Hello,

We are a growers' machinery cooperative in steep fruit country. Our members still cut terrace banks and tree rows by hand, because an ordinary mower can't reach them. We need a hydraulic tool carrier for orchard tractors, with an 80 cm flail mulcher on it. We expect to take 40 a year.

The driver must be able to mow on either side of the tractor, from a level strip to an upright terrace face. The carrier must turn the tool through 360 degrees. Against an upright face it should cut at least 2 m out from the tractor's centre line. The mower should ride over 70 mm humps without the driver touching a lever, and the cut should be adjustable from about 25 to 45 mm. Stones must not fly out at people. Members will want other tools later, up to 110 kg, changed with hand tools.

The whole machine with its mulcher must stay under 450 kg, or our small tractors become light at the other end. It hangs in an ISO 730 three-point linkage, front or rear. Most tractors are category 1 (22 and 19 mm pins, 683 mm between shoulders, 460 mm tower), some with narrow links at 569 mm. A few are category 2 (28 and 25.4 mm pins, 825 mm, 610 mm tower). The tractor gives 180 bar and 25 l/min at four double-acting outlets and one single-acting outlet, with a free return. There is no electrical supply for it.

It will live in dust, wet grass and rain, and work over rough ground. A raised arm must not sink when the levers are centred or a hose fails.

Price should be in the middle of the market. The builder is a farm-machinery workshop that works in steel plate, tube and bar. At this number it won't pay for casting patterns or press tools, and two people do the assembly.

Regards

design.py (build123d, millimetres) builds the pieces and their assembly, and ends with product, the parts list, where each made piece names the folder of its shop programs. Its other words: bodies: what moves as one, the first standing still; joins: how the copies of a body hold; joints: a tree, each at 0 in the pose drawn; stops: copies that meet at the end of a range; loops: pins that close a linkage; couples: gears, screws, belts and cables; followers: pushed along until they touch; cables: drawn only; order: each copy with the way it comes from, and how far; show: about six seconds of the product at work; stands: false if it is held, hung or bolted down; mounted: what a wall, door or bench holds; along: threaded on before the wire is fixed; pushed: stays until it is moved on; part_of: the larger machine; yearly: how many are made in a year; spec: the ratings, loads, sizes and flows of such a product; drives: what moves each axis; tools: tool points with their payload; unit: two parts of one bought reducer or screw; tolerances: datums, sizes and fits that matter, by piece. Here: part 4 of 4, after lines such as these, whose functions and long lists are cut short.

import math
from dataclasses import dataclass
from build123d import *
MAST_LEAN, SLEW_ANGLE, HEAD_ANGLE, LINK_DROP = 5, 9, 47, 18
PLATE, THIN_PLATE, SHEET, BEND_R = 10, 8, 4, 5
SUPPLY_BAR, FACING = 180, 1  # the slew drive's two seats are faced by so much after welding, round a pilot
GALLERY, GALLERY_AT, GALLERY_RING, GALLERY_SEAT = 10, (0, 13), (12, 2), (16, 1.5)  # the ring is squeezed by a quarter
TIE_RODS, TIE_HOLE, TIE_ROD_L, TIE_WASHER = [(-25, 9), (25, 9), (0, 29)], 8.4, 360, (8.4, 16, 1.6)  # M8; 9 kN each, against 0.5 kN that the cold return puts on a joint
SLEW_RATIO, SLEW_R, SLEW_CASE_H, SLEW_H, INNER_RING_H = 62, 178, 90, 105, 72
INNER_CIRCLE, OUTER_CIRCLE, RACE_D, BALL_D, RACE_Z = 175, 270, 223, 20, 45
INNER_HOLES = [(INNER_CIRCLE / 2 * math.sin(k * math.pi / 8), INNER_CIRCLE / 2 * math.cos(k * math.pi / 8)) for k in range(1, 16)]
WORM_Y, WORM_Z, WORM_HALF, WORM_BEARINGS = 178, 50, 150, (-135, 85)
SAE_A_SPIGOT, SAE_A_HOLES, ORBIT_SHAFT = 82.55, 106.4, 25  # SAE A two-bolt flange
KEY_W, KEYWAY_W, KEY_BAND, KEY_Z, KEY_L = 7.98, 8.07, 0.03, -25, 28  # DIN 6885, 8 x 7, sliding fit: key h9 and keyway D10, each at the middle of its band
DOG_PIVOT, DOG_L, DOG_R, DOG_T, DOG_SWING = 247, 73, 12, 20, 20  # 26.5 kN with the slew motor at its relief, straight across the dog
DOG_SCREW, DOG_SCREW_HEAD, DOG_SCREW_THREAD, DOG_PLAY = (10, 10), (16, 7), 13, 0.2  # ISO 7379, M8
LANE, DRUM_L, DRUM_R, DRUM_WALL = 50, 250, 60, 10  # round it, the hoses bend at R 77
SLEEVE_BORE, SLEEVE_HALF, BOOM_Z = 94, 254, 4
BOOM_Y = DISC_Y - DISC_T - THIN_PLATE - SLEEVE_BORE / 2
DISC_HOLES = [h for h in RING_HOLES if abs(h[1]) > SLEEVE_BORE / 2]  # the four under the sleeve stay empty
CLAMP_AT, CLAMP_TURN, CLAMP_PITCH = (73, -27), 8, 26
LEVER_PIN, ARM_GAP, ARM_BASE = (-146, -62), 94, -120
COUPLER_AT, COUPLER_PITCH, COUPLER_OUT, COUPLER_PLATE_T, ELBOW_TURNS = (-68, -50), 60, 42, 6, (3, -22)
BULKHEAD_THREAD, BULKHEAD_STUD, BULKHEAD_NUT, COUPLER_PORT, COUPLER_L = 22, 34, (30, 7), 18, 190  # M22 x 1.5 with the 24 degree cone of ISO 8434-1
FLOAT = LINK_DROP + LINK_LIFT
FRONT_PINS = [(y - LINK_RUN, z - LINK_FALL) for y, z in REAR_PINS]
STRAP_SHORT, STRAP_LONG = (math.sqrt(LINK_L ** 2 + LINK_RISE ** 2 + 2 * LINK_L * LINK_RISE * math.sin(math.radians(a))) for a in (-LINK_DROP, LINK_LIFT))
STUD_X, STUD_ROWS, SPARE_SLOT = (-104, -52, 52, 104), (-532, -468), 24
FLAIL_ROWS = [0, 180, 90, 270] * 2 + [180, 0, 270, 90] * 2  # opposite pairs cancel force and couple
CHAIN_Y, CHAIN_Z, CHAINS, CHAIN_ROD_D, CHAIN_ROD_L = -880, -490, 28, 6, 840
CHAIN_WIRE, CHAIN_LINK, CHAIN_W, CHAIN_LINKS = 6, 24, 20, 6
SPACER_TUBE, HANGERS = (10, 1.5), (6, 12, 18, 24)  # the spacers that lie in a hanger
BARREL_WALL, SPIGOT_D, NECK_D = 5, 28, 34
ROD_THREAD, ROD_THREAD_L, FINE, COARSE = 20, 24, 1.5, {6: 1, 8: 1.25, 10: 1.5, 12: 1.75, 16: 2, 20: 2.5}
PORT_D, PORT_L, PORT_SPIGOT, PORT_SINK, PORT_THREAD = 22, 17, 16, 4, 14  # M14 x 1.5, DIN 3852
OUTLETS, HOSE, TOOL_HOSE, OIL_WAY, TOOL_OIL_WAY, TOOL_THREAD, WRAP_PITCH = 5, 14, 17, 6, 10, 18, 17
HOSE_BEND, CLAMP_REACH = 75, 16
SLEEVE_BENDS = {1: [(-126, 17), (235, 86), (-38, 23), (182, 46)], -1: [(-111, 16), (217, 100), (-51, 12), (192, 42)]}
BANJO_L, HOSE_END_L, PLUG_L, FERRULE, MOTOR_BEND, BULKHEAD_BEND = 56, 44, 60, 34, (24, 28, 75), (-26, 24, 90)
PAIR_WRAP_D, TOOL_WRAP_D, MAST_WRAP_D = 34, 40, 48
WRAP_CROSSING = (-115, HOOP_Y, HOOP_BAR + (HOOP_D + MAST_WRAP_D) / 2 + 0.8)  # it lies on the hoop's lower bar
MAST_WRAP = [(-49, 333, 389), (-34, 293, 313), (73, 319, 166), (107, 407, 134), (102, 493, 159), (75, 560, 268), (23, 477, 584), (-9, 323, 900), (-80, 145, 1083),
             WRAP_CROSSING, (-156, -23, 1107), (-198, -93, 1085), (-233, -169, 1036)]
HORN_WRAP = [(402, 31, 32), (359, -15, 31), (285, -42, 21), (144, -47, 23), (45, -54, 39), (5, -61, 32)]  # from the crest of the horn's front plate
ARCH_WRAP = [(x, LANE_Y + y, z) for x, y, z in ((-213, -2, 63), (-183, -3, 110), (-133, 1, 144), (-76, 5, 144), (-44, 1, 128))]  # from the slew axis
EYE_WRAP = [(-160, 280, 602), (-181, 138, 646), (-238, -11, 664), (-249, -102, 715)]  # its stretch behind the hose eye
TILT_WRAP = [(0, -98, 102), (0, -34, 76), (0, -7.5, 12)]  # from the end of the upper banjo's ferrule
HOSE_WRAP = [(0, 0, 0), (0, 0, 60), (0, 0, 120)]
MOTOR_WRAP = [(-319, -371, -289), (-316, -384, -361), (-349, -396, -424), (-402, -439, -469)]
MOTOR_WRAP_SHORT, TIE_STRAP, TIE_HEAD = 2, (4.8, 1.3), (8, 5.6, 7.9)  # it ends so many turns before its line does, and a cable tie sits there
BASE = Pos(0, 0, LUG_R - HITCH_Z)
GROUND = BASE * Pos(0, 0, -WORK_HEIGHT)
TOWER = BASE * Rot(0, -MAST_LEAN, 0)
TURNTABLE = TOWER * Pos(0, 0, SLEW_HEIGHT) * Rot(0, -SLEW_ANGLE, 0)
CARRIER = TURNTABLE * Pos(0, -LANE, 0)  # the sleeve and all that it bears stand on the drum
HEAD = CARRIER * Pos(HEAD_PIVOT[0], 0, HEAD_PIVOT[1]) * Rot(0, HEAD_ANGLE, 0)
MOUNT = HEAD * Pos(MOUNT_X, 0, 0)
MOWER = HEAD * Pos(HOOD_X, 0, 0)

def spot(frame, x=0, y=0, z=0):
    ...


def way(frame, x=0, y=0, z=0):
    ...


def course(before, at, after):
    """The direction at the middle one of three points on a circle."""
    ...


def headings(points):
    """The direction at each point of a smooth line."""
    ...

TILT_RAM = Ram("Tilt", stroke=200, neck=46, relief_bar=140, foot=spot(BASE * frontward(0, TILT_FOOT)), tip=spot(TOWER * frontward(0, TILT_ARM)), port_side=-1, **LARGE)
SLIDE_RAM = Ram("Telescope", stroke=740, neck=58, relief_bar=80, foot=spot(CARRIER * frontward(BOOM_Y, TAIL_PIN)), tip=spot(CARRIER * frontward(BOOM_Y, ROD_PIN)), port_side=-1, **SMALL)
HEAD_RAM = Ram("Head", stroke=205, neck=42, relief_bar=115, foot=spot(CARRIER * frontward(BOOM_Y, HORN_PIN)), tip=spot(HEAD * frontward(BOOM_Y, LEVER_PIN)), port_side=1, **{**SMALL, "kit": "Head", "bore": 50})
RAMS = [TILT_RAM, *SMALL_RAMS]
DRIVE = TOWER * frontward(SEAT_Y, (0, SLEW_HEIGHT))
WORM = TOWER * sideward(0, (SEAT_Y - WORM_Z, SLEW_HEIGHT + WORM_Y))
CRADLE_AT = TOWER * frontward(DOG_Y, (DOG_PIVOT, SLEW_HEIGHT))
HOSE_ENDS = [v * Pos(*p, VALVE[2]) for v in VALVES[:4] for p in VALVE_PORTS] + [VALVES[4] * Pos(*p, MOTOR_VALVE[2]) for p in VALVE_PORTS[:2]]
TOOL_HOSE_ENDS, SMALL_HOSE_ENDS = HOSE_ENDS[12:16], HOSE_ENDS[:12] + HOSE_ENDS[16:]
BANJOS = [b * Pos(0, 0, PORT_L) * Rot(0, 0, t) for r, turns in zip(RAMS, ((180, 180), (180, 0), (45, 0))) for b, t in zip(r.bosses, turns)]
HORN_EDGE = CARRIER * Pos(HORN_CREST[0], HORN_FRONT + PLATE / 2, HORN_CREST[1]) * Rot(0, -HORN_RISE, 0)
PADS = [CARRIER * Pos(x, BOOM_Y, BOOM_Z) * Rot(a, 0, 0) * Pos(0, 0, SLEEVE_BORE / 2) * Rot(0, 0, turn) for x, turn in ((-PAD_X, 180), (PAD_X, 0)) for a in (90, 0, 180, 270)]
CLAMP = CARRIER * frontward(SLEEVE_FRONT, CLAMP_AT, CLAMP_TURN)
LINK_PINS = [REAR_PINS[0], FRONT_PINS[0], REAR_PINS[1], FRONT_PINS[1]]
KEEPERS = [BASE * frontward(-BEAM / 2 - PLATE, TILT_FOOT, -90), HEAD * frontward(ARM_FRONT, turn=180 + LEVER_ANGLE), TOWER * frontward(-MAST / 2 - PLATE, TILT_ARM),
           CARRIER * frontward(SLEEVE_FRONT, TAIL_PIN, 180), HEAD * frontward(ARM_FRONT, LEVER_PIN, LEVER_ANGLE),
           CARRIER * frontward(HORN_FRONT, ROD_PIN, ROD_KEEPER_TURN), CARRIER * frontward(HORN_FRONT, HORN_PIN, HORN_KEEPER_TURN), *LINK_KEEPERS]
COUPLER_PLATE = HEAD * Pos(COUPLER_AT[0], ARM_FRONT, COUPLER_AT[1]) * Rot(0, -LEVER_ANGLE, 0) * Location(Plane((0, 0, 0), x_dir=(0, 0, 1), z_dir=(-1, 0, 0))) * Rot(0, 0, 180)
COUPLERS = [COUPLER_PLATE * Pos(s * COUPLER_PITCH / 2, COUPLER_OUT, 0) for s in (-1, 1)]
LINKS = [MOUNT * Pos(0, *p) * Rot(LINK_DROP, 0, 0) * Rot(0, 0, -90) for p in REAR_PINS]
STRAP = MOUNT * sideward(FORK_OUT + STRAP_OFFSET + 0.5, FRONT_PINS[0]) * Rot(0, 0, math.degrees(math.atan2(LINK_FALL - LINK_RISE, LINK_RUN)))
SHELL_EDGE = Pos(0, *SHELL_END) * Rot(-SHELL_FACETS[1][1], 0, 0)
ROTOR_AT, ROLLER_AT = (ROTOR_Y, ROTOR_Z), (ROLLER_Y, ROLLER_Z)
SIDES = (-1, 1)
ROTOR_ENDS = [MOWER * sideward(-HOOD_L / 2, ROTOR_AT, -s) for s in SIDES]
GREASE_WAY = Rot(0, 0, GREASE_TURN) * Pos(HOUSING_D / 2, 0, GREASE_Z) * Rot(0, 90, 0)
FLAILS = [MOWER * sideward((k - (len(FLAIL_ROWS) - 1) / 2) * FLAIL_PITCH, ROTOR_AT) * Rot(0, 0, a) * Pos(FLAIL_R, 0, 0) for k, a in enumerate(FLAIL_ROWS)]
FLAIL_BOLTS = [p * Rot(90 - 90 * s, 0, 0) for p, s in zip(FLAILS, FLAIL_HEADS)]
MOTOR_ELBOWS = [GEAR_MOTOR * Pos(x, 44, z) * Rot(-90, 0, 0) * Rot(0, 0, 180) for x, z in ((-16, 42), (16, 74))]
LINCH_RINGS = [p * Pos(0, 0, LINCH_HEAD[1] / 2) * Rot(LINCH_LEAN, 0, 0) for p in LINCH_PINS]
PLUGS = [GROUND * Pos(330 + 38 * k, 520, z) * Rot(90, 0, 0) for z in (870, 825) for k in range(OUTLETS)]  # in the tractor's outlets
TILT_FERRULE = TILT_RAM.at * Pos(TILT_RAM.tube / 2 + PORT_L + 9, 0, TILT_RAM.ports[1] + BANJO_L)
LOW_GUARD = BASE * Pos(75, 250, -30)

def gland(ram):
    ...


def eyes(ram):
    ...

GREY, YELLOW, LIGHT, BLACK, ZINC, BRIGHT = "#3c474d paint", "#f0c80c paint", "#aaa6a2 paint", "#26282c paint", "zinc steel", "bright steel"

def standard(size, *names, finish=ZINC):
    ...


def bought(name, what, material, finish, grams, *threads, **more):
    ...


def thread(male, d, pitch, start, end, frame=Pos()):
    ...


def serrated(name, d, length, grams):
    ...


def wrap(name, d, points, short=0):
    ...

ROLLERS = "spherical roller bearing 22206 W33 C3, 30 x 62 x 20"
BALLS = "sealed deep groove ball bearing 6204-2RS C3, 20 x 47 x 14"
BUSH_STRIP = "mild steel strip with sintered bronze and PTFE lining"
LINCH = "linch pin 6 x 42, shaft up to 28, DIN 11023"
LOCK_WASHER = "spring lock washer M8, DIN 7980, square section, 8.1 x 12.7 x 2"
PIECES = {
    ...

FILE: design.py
    **bought("Motor elbow", "swivel elbow hose end DN10, M18 x 1.5 with captive seal", "steel", ZINC, 170, thread(True, TOOL_THREAD, FINE, 0, -12)),
    **bought("Bulkhead elbow", "bulkhead elbow hose end DN10, M22 x 1.5 with 24 degree cone, ISO 8434-1", "steel", ZINC, 230, thread(True, BULKHEAD_THREAD, FINE, 0, BULKHEAD_STUD)),
    **bought("Bulkhead nut", "bulkhead lock nut M22 x 1.5, ISO 8434-1", "steel", ZINC, 21, thread(False, BULKHEAD_THREAD, FINE, 0, BULKHEAD_NUT[1])),
    **bought("Quick coupler", "flat-face quick coupler ISO 16028 with 24 degree sealing cone and hose end DN10", "steel", ZINC, 600, thread(False, BULKHEAD_THREAD, FINE, 0, COUPLER_PORT + 1)),
    **bought("Tractor plug", "push-pull plug ISO 7241-A 1/2 inch with hose end", "steel", ZINC, 170),
    **bought("Return plug", "free-flow plug ISO 7241-A 3/4 inch, without a valve, with hose end", "steel", ZINC, 250),
    **wrap("Mast wrap", MAST_WRAP_D, MAST_WRAP), **wrap("Horn wrap", TOOL_WRAP_D, HORN_WRAP), **wrap("Arch wrap", PAIR_WRAP_D, ARCH_WRAP),
    **wrap("Motor wrap", TOOL_WRAP_D, MOTOR_WRAP, MOTOR_WRAP_SHORT), **wrap("Tilt wrap", PAIR_WRAP_D, TILT_WRAP), **wrap("Hose wrap", PAIR_WRAP_D, HOSE_WRAP),
    **bought("Hose tie", "outdoor cable tie 4.8 x 200, UV-stabilised nylon, closed round two hoses", "pa66", "black plastic", 1.45),
    **bought("Hose clamp", "twin hose clamp DIN 3015-3, 14 mm", "PP", "black plastic", 30),
    **bought("Clamp cover", "cover plate for a twin hose clamp DIN 3015-3", "steel", ZINC, 35),
    **bought("Linch pin", LINCH, "mild steel", ZINC, 13.9), **bought("Linch ring", LINCH, "spring steel", ZINC, 10),
    **bought("Dog screw", "shoulder screw 10 x 10, M8, ISO 7379, 12.9", "alloy steel", "blackened steel", 20.4, thread(True, 8, 1.25, -2.8, -DOG_SCREW_THREAD)),
    **bought("Pin washer", "large or penny washer ISO7093 M10, 30 x 2.5, zinc steel", "mild steel", ZINC, 12.2),
    **bought("Grease nipple", "grease nipple M6, DIN 71412 A, straight", "zinc steel", ZINC, 3.1, thread(True, 6, 1, -5.5, 0)),
    **bought("Keeper washer", LOCK_WASHER, "spring steel", ZINC, 1.1), **bought("Bank washer", LOCK_WASHER, "spring steel", ZINC, 1.1),
    **bought("Axle shim", "shim ring 12 x 18 x 1, steel, DIN 988", "spring steel", BRIGHT, 1.1),  # as many as the welded hood asks for
    **bought("Mast bush", "wrapped composite bush 30 x 34 x 30", BUSH_STRIP, "tin-plated steel", 45),
    **bought("Large bush", "wrapped composite bush 25 x 28 x 25", BUSH_STRIP, "tin-plated steel", 23),
    **bought("Small bush", "wrapped composite bush 20 x 23 x 25", BUSH_STRIP, "tin-plated steel", 19),
    **bought("Link bush", "wrapped composite bush 25 x 28 x 25", BUSH_STRIP, "tin-plated steel", 23),
    **bought("Mast thrust washer", "shim ring 30 x 42 x 1, steel, DIN 988", "spring steel", BRIGHT, 5),
    **bought("Head thrust washer", "shim ring 25 x 35 x 1, steel, DIN 988", "spring steel", BRIGHT, 4),
    **bought("Flail", "forged hammer flail, 124 mm edge, 18 mm eye, 48 HRC", "hardened boron steel", BLACK, 480),
    **bought("Rotor bearing inner ring", ROLLERS, "bearing steel 100Cr6", BRIGHT, 90),
    **bought("Rotor bearing outer ring", ROLLERS, "bearing steel 100Cr6", BRIGHT, 200),
    **bought("Rotor seal", "rotary shaft seal 40 x 62 x 7, type AS, nbr", "rubber", "black rubber", 24),
    **bought("Rotor circlip", "shaft circlip DIN 471 30 x 1.5", "spring steel", "blackened steel", 3.3, flexible=True),
    **bought("Roller circlip", "bore circlip DIN 472 47 x 1.75", "spring steel", "blackened steel", 6, flexible=True),
    **bought("Chain", f"link chain DIN5685-A {CHAIN_WIRE} x {CHAIN_LINK}, {CHAIN_LINKS} links, 225 kg, zinc-plated", "mild steel", ZINC, 101),
    **bought("Disc screw", "countersunk socket screw DIN 7991 M16 x 35, 10.9", "steel", ZINC, 62, thread(True, 16, 2, -7, -35)),
    **bought("Roller bearing inner ring", BALLS, "bearing steel 100Cr6", BRIGHT, 36),
    **bought("Roller bearing outer ring", BALLS, "bearing steel 100Cr6", BRIGHT, 70),
    **serrated("Guard screw", 8, 12, 14), **serrated("Skid screw", 8, 16, 16), **serrated("Housing bolt", 8, 16, 16), **serrated("Axle bolt", 12, 25, 45), **serrated("Adapter bolt", 16, 30, 100),
    **standard("INSERT M6x8", "Pad insert", finish="brass"), **standard("ISO10642 M8x16", "Housing screw"), **standard("ISO4026 M5x5", "Grease plug"),
    **standard("ISO10642 M6x16", "Pad screw"), **standard("ISO10642 M6x16", "Painted pad screw", finish=GREY),
    **standard("ISO4762 M8x16", "Keeper screw", "Bank screw"), **standard("ISO4762 M8x35", "Valve screw"), **standard("ISO4762 M10x30", "Gear motor screw"),
    **standard("ISO4762 M12x30", "Orbital motor screw"), **standard("ISO4762 M16x90", "Slew seat screw"),
    **standard("ISO4017 M8x25", "Flap bolt"), **standard("ISO4017 M8x40", "Clamp bolt"), **standard("ISO4017 M10x30", "Roller bracket bolt"),
    **standard("ISO4017 M6x35", "Hoop bolt"), **standard("ISO4017 M10x20", "Pin bolt"), **standard("ISO4017 M12x35", "Tool bolt"), **standard("ISO4017 M12x65", "Flail bolt"),
    **standard("ISO7040 M6", "Hoop nut", "Chain rod nut"), **standard("ISO7040 M8", "Flap nut", "Tie nut"), **standard("ISO7040 M10", "Foot nut", "Roller bracket nut"),

    **standard("ISO7040 M12", "Tool nut", "Flail nut"), **standard("ISO7089 M8", "Tie washer"), **standard("ISO7089 M10", "Foot washer"),
    **standard("ROD M10x45", "Foot stud"), **standard(f"ROD M{CHAIN_ROD_D}x{CHAIN_ROD_L}", "Chain rod"), **standard(f"ROD M8x{TIE_ROD_L}", "Tie rod"),
    **standard("ORING {}x{}".format(*GALLERY_RING), "Gallery ring", finish="black rubber"),
}


def n(name, first=1, last=None):
    """The names of copies first to last of a piece."""
    return [f"{name}-{k}" for k in range(first, (last or first) + 1)]


def one(*names):
    return [f"{name}-1" for name in names]


def joined(how, copies, *others):
    return [[a, b, how] for a in copies for b in others]


def paired(how, copies, others):
    """Shares the copies out evenly among the others."""
    return [[a, others[k * len(others) // len(copies)], how] for k, a in enumerate(copies)]


def put(copies, direction=None, travel=100, **more):
    return {"put": [copies] if isinstance(copies, str) else copies, **({"from": direction, "travel": travel} if direction else {}), **more}


def each(copies, direction, travel=100):
    return [put(c, direction, travel) for c in copies]


def group(name, steps, direction, travel):
    return [{"group": name, "steps": steps}, put("@" + name, direction, travel)]


def minus(direction, size=1):
    return tuple(-size * v for v in direction)


def times(direction, size):
    return tuple(size * v for v in direction)


FRONT, REAR, RIGHT, LEFT, ABOVE, BELOW = (0, -1, 0), (0, 1, 0), (1, 0, 0), (-1, 0, 0), (0, 0, 1), (0, 0, -1)
MAST_UP, MAST_RIGHT, BOOM_UP, TAILWARD = way(TOWER, z=1), way(TOWER, x=1), way(CARRIER, z=1), way(CARRIER, x=1)
DECK_UP, INWARD = way(HEAD, z=1), way(HEAD, x=1)
MAST_DOWN, DECK_DOWN, OUTWARD, FLAP_OUT = minus(MAST_UP), minus(DECK_UP), minus(INWARD), way(MOWER * SHELL_EDGE, z=1)
HOOD_ENDS = (OUTWARD, INWARD)
HITCH = [*n("Lower hitch pin", 1, 2), "Top hitch pin-1"]
OUTLET_PLUGS = [*n("Tractor plug", 1, len(PLUGS) - 1), "Return plug-1"]
PINS = [*n("Long pin 25", 1, 2), "Short pin 25-1", *n("Long pin 20", 1, 2), *n("Short pin 20", 1, 2), "Link pin-1", *n("Strap pin", 1, 2), "Link pin-2"]


def pinned(k):
    return [PINS[k - 1], f"Keeper-{k}", f"Keeper washer-{k}", f"Keeper screw-{k}"]


def pin_steps(k):
    (pin, plate, washer, screw), out = pinned(k), way(KEEPERS[k - 1], z=1)
    return [*group(f"pin {k}", [put(pin), put(plate, out, 20)], out, 180), put(washer, out, 30), put(screw, out, 30)]


def link_pinned(*ks):
    return [copy for k in ks for copy in (*pinned(len(PINS) - len(LINK_PINS) + k), f"Pin washer-{k}", f"Pin bolt-{k}")]


class RamCopies:
    """The copies of one cylinder, its joins and how it is put together."""

    def __init__(self, ram):
        i = RAMS.index(ram)
        k, size, kit = max(i, 1), ram.size, ram.kit
        self.ram, self.name = ram, ram.name.lower()
        self.barrel, self.rod, self.neck = (f"{ram.name} {p}-1" for p in ("barrel", "rod", "neck"))
        self.nut, self.o_ring = f"{size} piston nut-{k}", f"{size} piston ring-{k}"
        self.cap, self.gland, self.piston, self.guide = (f"{kit} {p}-1" for p in ("cap", "gland", "piston", "guide ring"))
        self.outer_seals, self.inner_seals = [f"{kit} {p}-1" for p in ("back-up ring", "gland ring")], [f"{size} {p}-{k}" for p in ("rod seal", "wiper")]
        self.eyes, self.cups, self.bushes = n(f"{size} eye", 2 * k - 1, 2 * k), n(f"{kit} piston seal", 1, 2), n(f"{size} bush", 4 * k - 3, 4 * k)
        self.ports, self.banjos = n("Port boss", 2 * i + 1, 2 * i + 2), n("Banjo", 2 * i + 1, 2 * i + 2)

    def bodies(self):
        return {f"{self.name} barrel": [self.barrel, self.cap, self.eyes[0], self.gland, *self.outer_seals, *self.inner_seals, *self.bushes[:2], *self.ports, *self.banjos],
                f"{self.name} rod": [self.rod, self.neck, self.eyes[1], self.piston, self.guide, self.nut, self.o_ring, *self.cups, *self.bushes[2:]]}

    def joins(self):
        return [*joined("weld", [self.cap, *self.ports], self.barrel), [self.eyes[0], self.cap, "weld"], [self.eyes[1], self.neck, "weld"], *paired("press", self.bushes, self.eyes),
                *joined("press", self.cups, self.piston), [self.inner_seals[0], self.gland, "press"]]

    def drive(self, joint, speed):
        """Rated in its weaker direction, at its peak in the stronger."""
        rated, peak = sorted(100 * int(force / 100) for force in (self.ram.push, self.ram.pull))
        return {"joint": joint, "by": [self.barrel, self.rod], "rated": rated, "peak": peak, "speed": speed, "brake": True}

    def steps(self):
        out, side = way(self.ram.at, z=1), way(self.ram.at, x=1)
        back = minus(out)
        bushed = lambda eye, bushes: [put(b, way(eye, z=s), 30) for b, s in zip(bushes, SIDES)]
        foot, tip = eyes(self.ram)
        gland = [put(self.gland), *each(self.outer_seals, back, 60), *each(self.inner_seals, out, 60)]
        piston = [put(self.piston), put(self.o_ring, out, 20), put(self.guide, out, 30), put(self.cups[0], back, 20), put(self.cups[1], out, 20)]
        rod = [put(self.rod), *group(f"{self.name} gland", gland, back, self.ram.mouth - self.ram.out), *group(f"{self.name} piston", piston, back, 60), put(self.nut, back, 30),
               *group(f"{self.name} rod end", [put(self.neck), put(self.eyes[1], out, 20), *bushed(tip, self.bushes[2:])], out, 40)]
        return [put(self.barrel), put(self.cap, back, 20), put(self.eyes[0], back, 20), put(self.ports, side, 20), *bushed(foot, self.bushes[:2]),
                *group(f"{self.name} rod", rod, out, self.ram.mouth), put(self.banjos, side, 30)]


TILT, SLIDE, TIP = CYLINDERS = [RamCopies(r) for r in RAMS]
FLAIL_COUNT, STUBS, HOUSINGS = len(FLAIL_ROWS), one("Drive stub", "Idle stub"), one("Bearing housing", "Idle housing")
BODIES = {
    "base": one("Base beam"),
    "mast": [*one("Mast tube", "Mast cap", "Mast boss", "Front arm plate", "Rear arm plate", "Slew flange", "Hose hoop", "Hoop leg", "Hoop bolt", "Hoop nut", "Hose eye", "Slew housing", "Slew balls", "Slew seal",
                  "Orbital motor", "Counterbalance valve", "Return section", "Gallery plug", "Stop arm", "Stop post", "Stop plate", "Stop cradle", "Dog screw"),
             *n("Mast bush", 1, 2), *n("Mast thrust washer", 1, 2), *n("Worm bearing", 1, 2), *n("Slew seat screw", 1, len(INNER_HOLES)), *n("Grease nipple", 2, 4), *n("Orbital motor screw", 1, 2),
             *[c for p in ("Check valve", "Gallery ring", "Tie rod") for c in n(p, 1, 3)], *n("Tie washer", 1, 6), *n("Tie nut", 1, 6), *n("Valve foot", 1, 2), *n("Bank washer", 1, 4), *n("Bank screw", 1, 4),
             *n("Valve screw", 1, 2), *n("Hose end", 1, len(SMALL_HOSE_ENDS)), *n("Tool hose end", 1, len(TOOL_HOSE_ENDS)), *pinned(3)],
    "worm": one("Slew worm", "Orbital shaft"),
    "dog": one("Stop dog"),
    **{f"linch ring {k}": n("Linch ring", k) for k in (1, 2, 3)},
    "hose guard": one("Mast wrap"), "arch guard": one("Arch wrap"), "horn guard": one("Horn wrap"),
    "carrier": [*one("Slew ring", "Carrier disc", "Rear sleeve side", "Front sleeve side", "Hose clamp", "Clamp cover", "Clamp bolt"), *n("Disc screw", 1, len(DISC_HOLES)), *n("Drum half", 1, 2), *n("Sleeve web", 1, 2),
                *n("Wear pad", 1, 8), *n("Pad shim", 1, 8), *n("Pad insert", 1, 16), *n("Painted pad screw", 1, 2), *n("Pad screw", 1, 14), *n("Small spacer", 1, 2), *pinned(4)],
    "boom": [*one("Sliding tube", "Horn boss"), *n("Tube cap", 1, 2), *n("Horn plate", 1, 2), *n("Large bush", 5, 6), *n("Head thrust washer", 1, 2), *pinned(6), *pinned(7)],
    "tilt arm": [*one("Coupler plate", "Rear fork", "Rear keeper fork"), *[c for p in ("Tilt arm", "Tool plate", "Bulkhead elbow", "Bulkhead nut", "Quick coupler") for c in n(p, 1, 2)],
                 *n("Tool bolt", 1, 4), *n("Tool nut", 1, 4), *n("Small spacer", 3, 4), *pinned(2), *pinned(5), *link_pinned(1, 3)],
    "upper link": ["Link-1", "Link floor-1", *n("Link boss", 1, 2), *n("Link bush", 1, 4)],
    "lower link": ["Link-2", "Link floor-2", *n("Link boss", 3, 4), *n("Link bush", 5, 8)],
    "strap": one("Float strap"),
    "mulcher": [*one("Hood", "Rear shell", "Drive end plate", "Idle end plate", "Motor guard", "Gear motor", "Link plate", "Front fork", "Front keeper fork", "Adapter plate", "Foot plate", "Rear flap",
                     "Flap strip", "Hood rib", "Chain rod", "Bearing housing", "Idle housing", "Grease plug", "Motor ring", "Motor wrap", "Hose tie"), *link_pinned(2, 4), *n("Grease nipple", 5, 6),
                *[c for p in ("Gusset", "Clamp bar", "Skid", "Rotor bearing outer ring", "Rotor seal", "Motor elbow", "Roller bracket", "Roller axle", "Axle bolt",
                              "Chain rod nut", "Axle shim", "Gear motor screw") for c in n(p, 1, 2)],
                *[c for p in ("Adapter bolt", "Guard screw", "Skid screw", "Housing bolt", "Housing screw", "Roller bracket bolt", "Roller bracket nut", "Roller bearing inner ring", "Chain hanger") for c in n(p, 1, 4)],
                *n("Foot stud", 1, 8), *n("Foot washer", 1, 8), *n("Foot nut", 1, 8), *n("Flap bolt", 1, 5), *n("Flap nut", 1, 5), *n("Chain", 1, CHAINS), *n("Chain spacer", 1, CHAINS + 1)],
    "rotor": [*one("Rotor tube", "Gear motor shaft"), *STUBS, *n("Wrap guard", 1, 2), *n("Rotor bearing inner ring", 1, 2), *n("Rotor circlip", 1, 2), *n("Rotor lug", 1, 2 * FLAIL_COUNT),
              *[c for p in ("Flail sleeve", "Flail bolt", "Flail nut") for c in n(p, 1, FLAIL_COUNT)]],
    "roller": ["Roller tube-1", *n("Roller hub", 1, 2), *n("Roller bearing outer ring", 1, 4), *n("Roller circlip", 1, 2)],
    **{f"flail {k + 1}": n("Flail", k + 1) for k in range(FLAIL_COUNT)},
    **TILT.bodies(), **SLIDE.bodies(), **TIP.bodies(),
}
BODIES["tilt barrel"].append("Tilt wrap-1")

# All welds are MAG fillets, butts and plugs; those that fill the keepers' countersinks are dressed flush.
# Screws without a lock nut, lock washer or serrated flange, the studs, the rods' ends and the glands are set with medium-strength threadlocker.
JOINS = [
    *joined("weld", [*n("Cheek", 1, 2), *n("End lug", 1, 2), *n("Hitch lug", 1, 4)], "Base beam-1"), ["Doubler-1", "Cheek-1", "weld"], *joined("weld", n("Tower plate", 1, 2), "Cheek-2"),
    ["Mast pin-1", "Mast keeper-1", "weld"], *paired("weld", PINS, n("Keeper", 1, len(PINS))),
    *joined("weld", one("Mast cap", "Mast boss", "Front arm plate", "Rear arm plate", "Slew flange", "Stop arm", "Hose eye"), "Mast tube-1"), *joined("weld", one("Hose hoop", "Hoop leg"), "Rear arm plate-1"),
    *joined("weld", one("Stop arm", "Stop plate"), "Stop post-1"), ["Stop cradle-1", "Stop plate-1", "weld"],
    *joined("press", n("Mast bush", 1, 2), "Mast boss-1"),
    [*n("Drum half", 1, 2), "weld"], *joined("weld", n("Drum half", 1, 2), "Carrier disc-1", "Rear sleeve side-1"), *joined("weld", n("Sleeve web", 1, 2), "Rear sleeve side-1", "Front sleeve side-1"),
    *joined("weld", n("Horn plate", 1, 2), "Sliding tube-1", "Horn boss-1"), *joined("weld", n("Tube cap", 1, 2), "Sliding tube-1"), *joined("press", n("Large bush", 5, 6), "Horn boss-1"),
    *TILT.joins(), *SLIDE.joins(), *TIP.joins(), *paired("press", n("Pad insert", 1, 16), n("Wear pad", 1, 8)),
    *joined("weld", n("Tilt arm", 1, 2), "Tool plate-1"), ["Coupler plate-1", "Tilt arm-1", "weld"],
    *joined("weld", one("Rear fork", "Rear keeper fork"), "Tool plate-2"), *joined("weld", one("Front fork", "Front keeper fork"), "Link plate-1"),
    *paired("weld", n("Link boss", 1, 4), n("Link", 1, 2)), *paired("press", n("Link bush", 1, 8), n("Link boss", 1, 4)),
    *paired("weld", n("Link floor", 1, 2), n("Link", 1, 2)), *paired("weld", n("Link boss", 1, 4), n("Link floor", 1, 2)),
    *joined("weld", n("Gusset", 1, 2), "Adapter plate-1", "Foot plate-1"),
    *joined("weld", one("Hood", "Rear shell", "Hood rib"), "Drive end plate-1", "Idle end plate-1"), *joined("weld", [*one("Rear shell", "Hood rib"), *n("Chain hanger", 1, len(HANGERS))], "Hood-1"),
    *joined("weld", [*STUBS, *n("Wrap guard", 1, 2), *n("Rotor lug", 1, 2 * FLAIL_COUNT)], "Rotor tube-1"), *joined("weld", n("Roller hub", 1, 2), "Roller tube-1"),
    *paired("press", n("Rotor bearing inner ring", 1, 2), STUBS), *paired("press", n("Rotor seal", 1, 2), HOUSINGS),
    ["Rotor bearing outer ring-1", "Bearing housing-1", "press"],
    *paired("press", n("Roller bearing outer ring", 1, 4), n("Roller hub", 1, 2)), *joined("linked", n("Chain", 1, CHAINS), "Chain rod-1"),
]


def hinge(name, on, moves, at, axis, span=None, **more):
    return {"name": name, "type": "hinge", "on": on, "moves": moves, "at": at, "axis": axis, **({"range": span} if span else {}), **more}


def ram_joints(copies, on, swing):
    ram, name = copies.ram, copies.name
    return [hinge(f"{name} cylinder swing", on, f"{name} barrel", ram.foot, REAR, swing),
            {"name": f"{name} stroke", "type": "slide", "on": f"{name} barrel", "moves": f"{name} rod", "at": spot(ram.gland), "axis": way(ram.at, z=1), "range": ram.travel}]


SLEW_ENDS = [SLEW_ANGLE - 90, SLEW_ANGLE + 270]  # the tooth points at the dog: from the boom hanging down, a full turn by the left, over the top and by the right
JOINTS = [
    *ram_joints(TILT, "base", [-24, 30])[::-1], *ram_joints(TIP, "boom", [-2, 10])[::-1],
    hinge("mast tilt", "base", "mast", spot(BASE), REAR, TILT_RAM.swing(spot(BASE))),
    hinge("slew", "mast", "carrier", spot(DRIVE, z=RACE_Z), REAR, SLEW_ENDS),
    hinge("slew stop", "mast", "dog", spot(CRADLE_AT, z=DOG_T / 4), REAR, [0, 2 * DOG_SWING]),
    {**hinge("hose guard", "mast", "hose guard", spot(TOWER, *WRAP_CROSSING), MAST_RIGHT, slack=True), "type": "ball"},
    hinge("arch guard", "carrier", "arch guard", spot(TURNTABLE, *ARCH_WRAP[-1]), REAR, slack=True),
    hinge("horn guard", "tilt arm", "horn guard", spot(HORN_EDGE, *HORN_WRAP[-1]), REAR, slack=True),
    hinge("slew worm", "mast", "worm", spot(WORM), MAST_RIGHT),
    {"name": "telescope", "type": "slide", "on": "carrier", "moves": "boom", "at": spot(CARRIER, 0, BOOM_Y, BOOM_Z), "axis": minus(TAILWARD), "range": SLIDE_RAM.travel},
    hinge("head tilt", "boom", "tilt arm", spot(HEAD, y=BOOM_Y), FRONT, HEAD_RAM.swing(spot(HEAD, y=BOOM_Y))),
    hinge("float", "tilt arm", "upper link", spot(LINKS[0]), OUTWARD, [0, FLOAT], holds_by="load"),
    hinge("lower link", "tilt arm", "lower link", spot(LINKS[1]), OUTWARD, [0, FLOAT]),
    hinge("tool level", "upper link", "mulcher", spot(MOUNT, 0, *FRONT_PINS[0]), INWARD, [0, FLOAT]),
    hinge("strap", "mulcher", "strap", spot(STRAP, z=PLATE / 2), OUTWARD, [0, 20]),
    hinge("rotor", "mulcher", "rotor", spot(MOWER, 0, *ROTOR_AT), OUTWARD),  # the flails rise at the front, and lift the grass
    hinge("roller", "mulcher", "roller", spot(MOWER, 0, *ROLLER_AT), INWARD),
    *[hinge(f"flail {k + 1}", "rotor", f"flail {k + 1}", spot(p), INWARD, slack=True, holds_by="load") for k, p in enumerate(FLAILS)],
    *ram_joints(SLIDE, "carrier", [-1, 1]),
    *[hinge(f"linch ring {k}", "base", f"linch ring {k}", spot(p), way(p, x=1), [0, 170], holds_by=[f"Linch ring-{k}", f"Linch pin-{k}"]) for k, p in enumerate(LINCH_RINGS, 1)],
]

ORDER = [
    put("Base beam-1"), put("End lug-1", LEFT), put("End lug-2", RIGHT), put(n("Hitch lug", 1, 4), BELOW), put("Cheek-1", FRONT), put("Doubler-1", FRONT), put("Cheek-2", REAR),
    put(n("Tower plate", 1, 2), REAR, 150),
    put("Lower hitch pin-1", RIGHT, 130), put("Lower hitch pin-2", LEFT, 130), put("Top hitch pin-1", RIGHT, 110),
    *[put([f"Linch pin-{k}", f"Linch ring-{k}"], ABOVE, 50) for k in (1, 2, 3)],  # each ring is up as its pin goes in, and is then snapped over the tip
    *group("mast", [put("Mast tube-1"), put("Mast boss-1", FRONT), put("Mast cap-1", MAST_UP), put("Stop arm-1", MAST_RIGHT), put("Hose eye-1", minus(MAST_RIGHT)),
                    put(one("Front arm plate", "Slew flange"), FRONT), put("Stop post-1", FRONT),
                    put("Stop plate-1", FRONT), put("Stop cradle-1", FRONT), put("Rear arm plate-1", REAR), put("Hose hoop-1", REAR), put("Hoop leg-1", minus(MAST_RIGHT)),
                    put("Hoop bolt-1", FRONT, 40), put("Hoop nut-1", REAR, 20),
                    put("Mast bush-1", REAR, 40), put("Mast bush-2", FRONT, 40), put("Mast thrust washer-1", REAR, 10), put("Mast thrust washer-2", FRONT, 10)], MAST_UP, 500),
    *group("mast pin", [put("Mast pin-1"), put("Mast keeper-1", FRONT, 20), put("Grease nipple-1", FRONT, 20)], FRONT, 150),
    put(f"Keeper washer-{len(PINS) + 1}", FRONT, 30), put(f"Keeper screw-{len(PINS) + 1}", FRONT, 30),
    *group("tilt cylinder", TILT.steps(), LEFT, 300), put(n("Large spacer", 1, 2), LEFT, 100), *pin_steps(1), *pin_steps(3),
    put([*one("Slew housing", "Slew ring", "Slew balls", "Slew seal", "Slew worm"), *n("Worm bearing", 1, 2)], FRONT, 150), put(n("Slew seat screw", 1, len(INNER_HOLES)), FRONT, 130),
    put(one("Orbital motor", "Orbital shaft"), MAST_RIGHT, 60), put(n("Orbital motor screw", 1, 2), MAST_RIGHT, 170), put(n("Grease nipple", 2, 4), MAST_UP, 20),
    put("Stop dog-1", FRONT, 30), put("Dog screw-1", FRONT, 40),
    *group("valve bank", [  # stacked on a flat plate, with the nuts drawn up evenly to 15 N m
        put("Check valve-1"), put("Gallery plug-1", MAST_DOWN, 20), put("Valve foot-1", MAST_DOWN, 20),
        *[step for k, above in enumerate([*n("Check valve", 2, 3), "Return section-1"], 1) for step in (put(f"Gallery ring-{k}", MAST_UP, 10), put(above, MAST_UP, 30))],
        put("Valve foot-2", MAST_UP, 20), put(n("Tie rod", 1, 3), MAST_UP, TIE_ROD_L),
        *[put(n(p, first, first + 2), out, 25) for first, out in ((1, MAST_DOWN), (4, MAST_UP)) for p in ("Tie washer", "Tie nut")],
    ], REAR, 60),
    put(n("Bank washer", 1, 4), REAR, 50), put(n("Bank screw", 1, 4), REAR, 60), put("Counterbalance valve-1", REAR, 60), put(n("Valve screw", 1, 2), REAR, 50),
    put([*n("Hose end", 1, len(SMALL_HOSE_ENDS)), *n("Tool hose end", 1, len(TOOL_HOSE_ENDS))], REAR, 30),
    *group("carrier", [put("Carrier disc-1"), *each([*n("Drum half", 1, 2), "Rear sleeve side-1"], FRONT), put(n("Sleeve web", 1, 2), FRONT), put("Front sleeve side-1", FRONT),
                       *[step for k, p in enumerate(PADS) for step in (
                           *group(f"pad {k + 1}", [put(f"Wear pad-{k + 1}"), put(n("Pad insert", 2 * k + 1, 2 * k + 2), way(p, z=1), 15), put(f"Pad shim-{k + 1}", way(p, z=1), 15)], way(p, x=1), 100),
                           put(n("Pad screw", 2 * k - 1, 2 * k) if k else n("Painted pad screw", 1, 2), way(p, z=1), 30))]], FRONT, 100),
    put(n("Disc screw", 1, len(DISC_HOLES)), FRONT, 170 + LANE),
    *group("boom", [put("Sliding tube-1"), put("Tube cap-1", TAILWARD), put("Tube cap-2", minus(TAILWARD)), put("Horn plate-1", FRONT), put("Horn plate-2", REAR), put("Horn boss-1", FRONT),
                    put("Large bush-5", REAR, 30), put("Large bush-6", FRONT, 30), put("Head thrust washer-1", REAR, 10), put("Head thrust washer-2", FRONT, 10)], minus(TAILWARD), 1100),
    *group("telescope cylinder", SLIDE.steps(), minus(BOOM_UP), 150), put(n("Small spacer", 1, 2), minus(BOOM_UP), 80), *pin_steps(4), *pin_steps(6),
    *group("tilt arm", [put("Tool plate-1"), put(n("Tilt arm", 1, 2), DECK_UP), put("Coupler plate-1", FRONT), *group("tool plate", [put("Tool plate-2"), put(one("Rear fork", "Rear keeper fork"), DECK_DOWN)], DECK_DOWN, 50),
                        put(n("Tool bolt", 1, 4), DECK_UP, 200), put(n("Tool nut", 1, 4), DECK_DOWN, 200)], way(HEAD, x=-0.6, z=-0.8), 150), *pin_steps(2),
    *group("head cylinder", TIP.steps(), BOOM_UP, 150), put(n("Small spacer", 3, 4), BOOM_UP, 80), *pin_steps(7), *pin_steps(5),
    put(n("Bulkhead elbow", 1, 2), way(COUPLER_PLATE, z=-1), 36), *[put(n(p, 1, 2), way(COUPLER_PLATE, z=1), 40) for p in ("Bulkhead nut", "Quick coupler")],
    *[step for k in (0, 1) for step in group(f"link {k + 1}", [
        put(f"Link-{k + 1}"), put(n("Link boss", 2 * k + 1, 2 * k + 2), INWARD, 110), put(f"Link floor-{k + 1}", way(LINKS[k], z=-1), 30),
        put([f"Link bush-{4 * k + j}" for j in (1, 3)], OUTWARD, 30), put([f"Link bush-{4 * k + j}" for j in (2, 4)], INWARD, 30),
    ], way(LINKS[k], x=1), 120)],
    *pin_steps(8), *pin_steps(10), *group("link plate", [put("Link plate-1"), put(one("Front fork", "Front keeper fork"), REAR)], FRONT, 100), *pin_steps(9), *pin_steps(11),
    put("Float strap-1", INWARD, 20), put(n("Pin washer", 1, 4), INWARD, 10), put(n("Pin bolt", 1, 4), INWARD, 30),
    *group("mulcher", [
        put("Hood-1"), put(one("Rear shell", "Hood rib"), DECK_DOWN, 150), put(n("Chain hanger", 1, len(HANGERS)), DECK_DOWN, 50), put("Drive end plate-1", OUTWARD), put("Idle end plate-1", INWARD),
        put("Rear flap-1", FLAP_OUT, 30), put("Flap strip-1", FLAP_OUT, 30), put(n("Flap bolt", 1, 5), FLAP_OUT, 30), put(n("Flap nut", 1, 5), minus(FLAP_OUT), 300),
        *group("rotor", [
            put("Rotor tube-1"), *[put(copy, out, 50) for k, out in enumerate(HOOD_ENDS) for copy in (STUBS[k], f"Wrap guard-{k + 1}")], *[put(n("Rotor lug", 2 * k + 1, 2 * k + 2), way(p, x=1), 40) for k, p in enumerate(FLAILS)],
            *[step for k, p in enumerate(FLAIL_BOLTS, 1) for step in (*group(f"flail {k}", [put(f"Flail-{k}"), put(f"Flail sleeve-{k}", INWARD, 40)], way(p, x=1), 50),
                                                                      put(f"Flail bolt-{k}", path=[way(p, z=68), way(p, y=-150)]), put(f"Flail nut-{k}", path=[way(p, z=-20), way(p, y=-150)]))],
            *[step for k, out in enumerate(HOOD_ENDS, 1) for step in (*group(f"housing {k}", [put(HOUSINGS[k - 1]), put(f"Rotor seal-{k}", minus(out), 20)], out, 50),
                                                                      put([f"Rotor bearing inner ring-{k}", f"Rotor bearing outer ring-{k}"], out, 40), put(f"Rotor circlip-{k}", out, 20))],
            put("Grease plug-1", way(ROTOR_ENDS[0] * GREASE_WAY, z=1), 20),
        ], DECK_DOWN, 350),
        put(n("Housing screw", 1, 4), OUTWARD, 30), put(n("Housing bolt", 1, 4), INWARD, 30), put("Grease nipple-5", OUTWARD, 20), put("Grease nipple-6", INWARD, 20), put("Motor ring-1", OUTWARD, 30),
        put(one("Gear motor", "Gear motor shaft"), OUTWARD, 60), put(n("Gear motor screw", 1, 2), OUTWARD, 110), put(n("Motor elbow", 1, 2), DECK_UP, 30),
        put("Motor guard-1", OUTWARD, 120), put(n("Guard screw", 1, 4), OUTWARD, 30),
        *group("roller", [put("Roller tube-1"), *[step for k, out in enumerate(HOOD_ENDS) for step in (
            put(f"Roller hub-{k + 1}", out, 50), *[put([f"Roller bearing inner ring-{2 * k + j}", f"Roller bearing outer ring-{2 * k + j}"], out, 40) for j in (2, 1)],
            put(f"Roller circlip-{k + 1}", out, 20), put(f"Roller axle-{k + 1}", out, 40), put(f"Axle shim-{k + 1}", out, 20), put(f"Roller bracket-{k + 1}", out, 20), put(f"Axle bolt-{k + 1}", out, 30))]], DECK_DOWN, 150),
        *each([f"Roller bracket nut-{k}" for k in (1, 3)], DECK_DOWN, 200), *each([f"Roller bracket nut-{k}" for k in (2, 4)], way(HEAD, y=0.6, z=-0.8), 200),  # held beside the roller's ends
        *[put(n("Roller bracket bolt", 2 * k + 1, 2 * k + 2), out, 40) for k, out in enumerate(HOOD_ENDS)],
        put([f"Chain spacer-{k}" for k in HANGERS], path=[times(INWARD, 20), times(DECK_DOWN, 40), times(FRONT, 100)]), *[put(c, path=[times(DECK_DOWN, 20), times(FRONT, 100)]) for c in n("Chain", 1, CHAINS)[::-1]],
        put([f"Chain spacer-{k}" for k in range(1, CHAINS + 2) if k not in HANGERS], FRONT, 100),
        *[step for k, out in enumerate(HOOD_ENDS) for step in (put(f"Skid-{k + 1}", out, 120), put(n("Skid screw", 2 * k + 1, 2 * k + 2), out, 30))],
        put("Chain rod-1", INWARD, CHAIN_ROD_L), *[put(f"Chain rod nut-{k + 1}", out, 20) for k, out in enumerate(HOOD_ENDS)],
        put("Clamp bar-1", path=[times(REAR, STUD_ROWS[1] - STUD_ROWS[0]), times(INWARD, 620)]), put("Clamp bar-2", INWARD, 620), put(n("Foot stud", 1, 8), DECK_UP, 30),
        *group("adapter", [put("Foot plate-1"), put(n("Gusset", 1, 2), DECK_UP), put("Adapter plate-1", REAR)], DECK_UP, 50),
        put(n("Foot washer", 1, 8), DECK_UP, 30), put(n("Foot nut", 1, 8), DECK_UP, 30),
    ], FRONT, 300),
    put(n("Adapter bolt", 1, 4), FRONT, 40),
    put("Hose clamp-1", FRONT, 30), put("Clamp cover-1", FRONT, 30), put("Clamp bolt-1", FRONT, 50),
    *[put(c, in_place="wound") for c in one("Mast wrap", "Horn wrap", "Arch wrap", "Motor wrap", "Tilt wrap", "Hose wrap")], put("Hose tie-1", in_place="tied"), put(OUTLET_PLUGS, REAR, 60),
]


# Supply: the tractor's oil at 180 bar. The machine has no electrics; centring the tractor's valves stops it.
#   outlet 1, double-acting, throttled to 5 l/min: check valve 1, piston side relieved at 140 bar - tilt cylinder, 60/30 x 200
#   outlet 2, double-acting, 11 l/min: check valve 2, piston side relieved at 80 bar, 0.43 of what buckles the rod - twin clamp - telescope cylinder, 40/25 x 740
#   outlet 3, double-acting, 25 l/min: counterbalance valve, both sides relieved at 80 bar, also against the slew's stop - orbital motor, 160 cm3
#   outlet 4, single-acting, 25 l/min, and the free return: return section - through the hoop - quick couplers - gear motor, 8 cm3; the return stands at about 10 bar, 25 when cold
#   outlet 5, double-acting, 6 l/min: check valve 3, piston side relieved at 115 bar - through the hoop - head cylinder, 50/25 x 205
# A blow on the tool drives oil through a shock valve into the tank gallery and so into the free return; the cylinder's other side refills from there.
# Each cylinder port has a hose-burst valve in its banjo's bolt. The hoses are two-wire, DN6 and DN10, and their maker allows bends of R 65 and R 80.
# Loops behind the mast pay out what slew and telescope draw: 1 m through the hoop, and 0.5 m through the hose eye on to the drum.
def directed(points):
    """Points are (body, place) or, at a fitting or in a guard, (body, place, direction); this gives each its direction."""
    return [[body, at, heading[0] if heading else tuple(course(*(p[1] for p in points[k - 1:k + 2])))] for k, (body, at, *heading) in enumerate(points)]


def hose(d, *points):
    return {"d": d, "finish": "black rubber", "through": directed(points)}


def abreast(run, first, last, offsets):
    """The lines of hoses that lie together along a directed run, each so far to one side and over it; that side twists evenly from first to last."""
    sides = [Vector(first)]
    for ahead in (Vector(point[2]) for point in run):
        sides.append((sides[-1] - ahead * sides[-1].dot(ahead)).normalized())
    twist = math.degrees(math.atan2(ahead.cross(sides[-1]).dot(Vector(last)), sides[-1].dot(Vector(last))))
    frames = [Plane(at, side, heading).location * Rot(0, 0, twist * k / (len(run) - 1)) for k, ((_, at, heading), side) in enumerate(zip(run, sides[1:]))]
    return [[(body, spot(frame, *offset), heading) for (body, _, heading), frame in zip(run, frames)] for offset in offsets]


def paired_hoses(d, over=0):
    return [(s * (d + 1) / 2, over) for s in SIDES]


def twin(d, starts, run, ends):
    """Two hoses that lie side by side along a run, each with its own points before and after it."""
    a, b, c, e = (Vector(point[1]) for point in (starts[0][-1], starts[1][-1], ends[0][0], ends[1][0]))
    middle = directed([(None, (a + b) / 2, ABOVE), *run, (None, (c + e) / 2, ABOVE)])[1:-1]
    return [hose(d, *start, *line, *end) for start, line, end in zip(starts, abreast(middle, b - a, e - c, paired_hoses(d)), ends)]


def leaves(body, frame, z):
    return body, spot(frame, z=z), way(frame, z=1)


def enters(body, frame, z):
    return body, spot(frame, z=z), way(frame, z=-1)


def via(body, frame, *points):
    return [(body, spot(frame, *p)) for p in points]


def within(body, frame, points):
    """The run through a spiral guard."""
    return [(body, spot(frame, *p), way(frame, *heading)) for p, heading in zip(points, headings(points))]


def banjo_tail(k):
    return enters(f"{CYLINDERS[k // 2].name} barrel", BANJOS[k] * Pos(0, 0, 9) * Rot(0, 90, 0), BANJO_L)


def elbow_tail(frame, rise, radius, angle):
    """The end of the ferrule on a bent fitting, which first runs along z for rise."""
    side = math.copysign(1, rise)
    return frame * Pos(side * radius, 0, rise) * Rot(0, angle, 0) * Pos(-side * radius, 0, 0) * Rot(90 - side * 90, 0, 0) * Pos(0, 0, FERRULE)


def from_outlet(k):
    return [[leaves("base", PLUGS[k + row], PLUG_L)] for row in (0, OUTLETS)]


def from_valve(*ends):
    return [[leaves("mast", HOSE_ENDS[k], HOSE_END_L)] for k in ends]


def into_valve(*ends):
    return [[enters("mast", HOSE_ENDS[k], HOSE_END_L)] for k in ends]


def bent(body, frame, bends):
    """The run that ends at a frame, against its z. From the frame outward, each bend is the turn of its plane and its angle."""
    places = [frame]
    for turn, angle in bends:
        centre, steps = places[-1] * Rot(0, 0, turn) * Pos(HOSE_BEND, 0, 0), math.ceil(angle / 25)
        places += [centre * Rot(0, angle * (k + 1) / steps, 0) * Pos(-HOSE_BEND, 0, 0) for k in range(steps)]
    return [enters(body, p, 0) for p in reversed(places)]


def through_clamp(side):
    """From the lane over the sleeve, and down through the clamp."""
    bore = CLAMP * Pos(side * CLAMP_PITCH / 2, 0, 13.5) * Rot(-90, 0, 0)
    return [*bent("carrier", bore * Pos(0, 0, CLAMP_REACH), SLEEVE_BENDS[side]), enters("carrier", bore, -CLAMP_REACH)]


TILT_LOOP = via("base", GROUND, (325, 335, 780), (275, 275, 710), (185, 245, 695), (90, 230, 780)) + via("mast", TOWER, (48, 270, 352), (33, 250, 440))
TELESCOPE_LOOP = (via("base", GROUND, (300, 330, 900), (175, 265, 935), (75, 190, 850), (95, 140, 725), (200, 110, 675), (290, 110, 740), (300, 120, 835), (232, 156, 935))
                  + via("mast", TOWER, (128, 280, 455), (49, 242, 549)))
SLEW_LOOP = via("base", GROUND, (380, 330, 785), (310, 250, 725), (200, 195, 760), (125, 165, 900)) + via("mast", TOWER, (135, 130, 500), (170, 137, 760), (212, 107, 930))
HEAD_LOOP = (via("base", GROUND, (515, 350, 790), (555, 330, 670), (525, 330, 535), (410, 305, 470), (265, 280, 460), (130, 260, 495)) + within("base", LOW_GUARD, HOSE_WRAP)
             + via("mast", TOWER, (115, 277, 279), (81, 308, 521), (35, 238, 633)))
TOOL_LOOP = via("base", GROUND, (447, 311, 740), (386, 288, 634), (250, 345, 600), (165, 385, 690), (120, 385, 880)) + via("mast", TOWER, (96, 328, 616), (48, 251, 716))
ARCH_SLACK = via("mast", TOWER, (-54, 283, 544), (-112, 303, 358), (-95, 205, 20), (-86, 232, -98), (-80, 327, -150), (-74, 416, -110), (-78, 464, 5), (-100, 420, 350))
EYE_RUN, ARCH_RUN = within("mast", TOWER, EYE_WRAP), within("arch guard", TURNTABLE, ARCH_WRAP)
MAST_RUN, HORN_RUN = within("hose guard", TOWER, MAST_WRAP), within("horn guard", HORN_EDGE, HORN_WRAP)
IN_MAST_WRAP = abreast(MAST_RUN, LEFT, RIGHT, [*paired_hoses(HOSE, -9.5), *paired_hoses(TOOL_HOSE, 6.5)])
IN_HORN_WRAP = abreast(HORN_RUN, FRONT, FRONT, paired_hoses(TOOL_HOSE))

CABLES = [
    *twin(HOSE, from_outlet(0), TILT_LOOP, into_valve(2, 3)),
    *twin(HOSE, from_outlet(1), TELESCOPE_LOOP, into_valve(7, 6)),
    *twin(HOSE, from_outlet(2), SLEW_LOOP, into_valve(16, 17)),
    *twin(HOSE, from_outlet(4), HEAD_LOOP, into_valve(11, 10)),
    *twin(TOOL_HOSE, from_outlet(3), TOOL_LOOP, into_valve(14, 15)),
    *twin(HOSE, from_valve(1, 0), via("mast", TOWER, (-65, 248, 487), (-202, 256, 443)) + within("tilt barrel", TILT_FERRULE, TILT_WRAP),
          [[*via("tilt barrel", TILT_FERRULE, (0, -22, -65)), banjo_tail(0)], [banjo_tail(1)]]),
    *twin(HOSE, from_valve(4, 5), ARCH_SLACK + EYE_RUN + ARCH_RUN,
          [[*through_clamp(1), *via("carrier", CARRIER, (111, -303, -91), (180, -303, -134), (270, -294, -152), (400, -250, -150)), banjo_tail(2)],
           [*through_clamp(-1), *via("carrier", CARRIER, (55, -297, -104), (13, -279, -149), (-61, -250, -162)), banjo_tail(3)]]),
    hose(HOSE, *from_valve(9)[0], *IN_MAST_WRAP[1], banjo_tail(4)),
    hose(HOSE, *from_valve(8)[0], *IN_MAST_WRAP[0], *via("boom", HORN_EDGE, (384, 83, 46), (276, 31, 58)), banjo_tail(5)),
    # The mulcher's pair is tied nowhere on the horn: the head's tilt draws it along, and bends it over the whole length from the hoop
    *[hose(TOOL_HOSE, *start, *up, *over, enters("tilt arm", elbow_tail(p * Rot(0, 0, turn), *BULKHEAD_BEND), 0))
      for start, up, over, p, turn in zip(from_valve(13, 12), IN_MAST_WRAP[2:], IN_HORN_WRAP, COUPLERS, ELBOW_TURNS)],
    *twin(TOOL_HOSE, [[leaves("tilt arm", p, BULKHEAD_STUD - COUPLER_PORT + COUPLER_L), *via("tilt arm", HEAD, bend)] for p, bend in zip(COUPLERS, ((-325, -340, -152), (-293, -342, -192)))],
          within("mulcher", HEAD, MOTOR_WRAP), [[enters("mulcher", elbow_tail(p, *MOTOR_BEND), 0)] for p in MOTOR_ELBOWS[::-1]]),
    hose(TOOL_WRAP_D, MAST_RUN[-1], HORN_RUN[0]),
    hose(PAIR_WRAP_D, *EYE_RUN, ARCH_RUN[0]),
]

SHOWN = ("rotor", "roller", "tilt stroke", "slew", "telescope", "head stroke", "float")
SHOW = [(1.5, (1080, 240, -60, 21, 450, 0, 0)),
        (1.5, (2160, 480, 20, 10, 300, -75, 0)),
        (2, (3600, 840, 20, -20, -20, 6, 14)),
        (1.5, (4680, 1080, 0, 0, 0, 0, 0))]
GUARD_LIFT = 1.5


def pose(values):
    move = dict(zip(SHOWN, values))
    tilt = HEAD_RAM.swing(spot(HEAD, y=BOOM_Y), move["head stroke"])[0]
    return {**move, "horn guard": min(tilt, GUARD_LIFT * tilt)}


product = {
    "name": "Orchard tool tower PTU 360 with 80 cm flail mulcher",
    "yearly": 40,
    "pieces": PIECES,
    "bodies": BODIES,
    "joins": JOINS,
    "joints": JOINTS,
    "stops": [*[{"joint": "float", "at": at, "between": ["Float strap-1", "Strap pin-2"]} for at in (0, FLOAT)],
              *[{"joint": joint, "at": at, "between": ["Stop dog-1", "Stop cradle-1"]} for joint, ends in (("slew", SLEW_ENDS), ("slew stop", (0, 2 * DOG_SWING))) for at in ends]],
    "followers": [{"joint": "slew stop", "between": ["Stop dog-1", "Carrier disc-1"], "pushed": True}],
    "loops": [{"between": ["tilt rod", "mast"], "at": TILT_RAM.tip, "axis": REAR}, {"between": ["telescope rod", "boom"], "at": SLIDE_RAM.tip, "axis": REAR},
              {"between": ["head rod", "tilt arm"], "at": HEAD_RAM.tip, "axis": REAR}, {"between": ["lower link", "mulcher"], "at": spot(MOUNT, 0, *FRONT_PINS[1]), "axis": INWARD},
              {"between": ["strap", "tilt arm"], "type": "slot", "at": spot(STRAP, STRAP_SHORT, 0, PLATE / 2), "axis": INWARD, "along": way(STRAP, x=1)}],
    "couples": [{"follows": "slew worm", "drive": "slew", "ratio": SLEW_RATIO, "between": ["Slew worm-1", "Slew ring-1"], "unit": True}],
    "drives": [TILT.drive("tilt stroke", speed=30),
               {"joint": "slew", "by": ["Orbital motor-1", "Orbital shaft-1"], "rated": 3500, "peak": 4270, "speed": 15, "brake": True},
               SLIDE.drive("telescope", speed=150),
               TIP.drive("head stroke", speed=50),
               {"joint": "rotor", "by": ["Gear motor-1", "Gear motor shaft-1"], "rated": 20, "peak": 20.5, "speed": 17400}],
    "tools": [{"on": "Tool plate-2", "at": spot(MOUNT, 0, BOOM_Y, ARM_BASE - 2 * PLATE), "payload_kg": 140}],
    # The flanks of the slew motor's key and of its keyway, as DIN 6885 holds them
    "tolerances": {name: {"features": [{"at": (ORBIT_SHAFT / 2 + 2, s * width / 2, z), "place": KEY_BAND} for s in SIDES]}
                   for name, width, z in (("Orbital shaft", KEY_W, KEY_Z), ("Slew worm", KEYWAY_W, WORM_HALF + KEY_Z))},
    "cables": CABLES,
    "order": ORDER,
    "show": [{"move": pose(values), "seconds": seconds} for seconds, values in SHOW],
    "stands": False,
    "mounted": [*HITCH, *OUTLET_PLUGS],
    "part_of": "orchard tractor",
    "spec": {"grams": 380000,
             "loads": [{"in": c.barrel, "bar": SUPPLY_BAR} for c in CYLINDERS],
             "flows": [{"of": "hydraulic oil", "bar": SUPPLY_BAR, "in": spot(p, BANJO_L - 3, 0, 9), "out": spot(p, z=-PORT_L - BARREL_WALL - 1), "bore": 5} for p in BANJOS]},
}
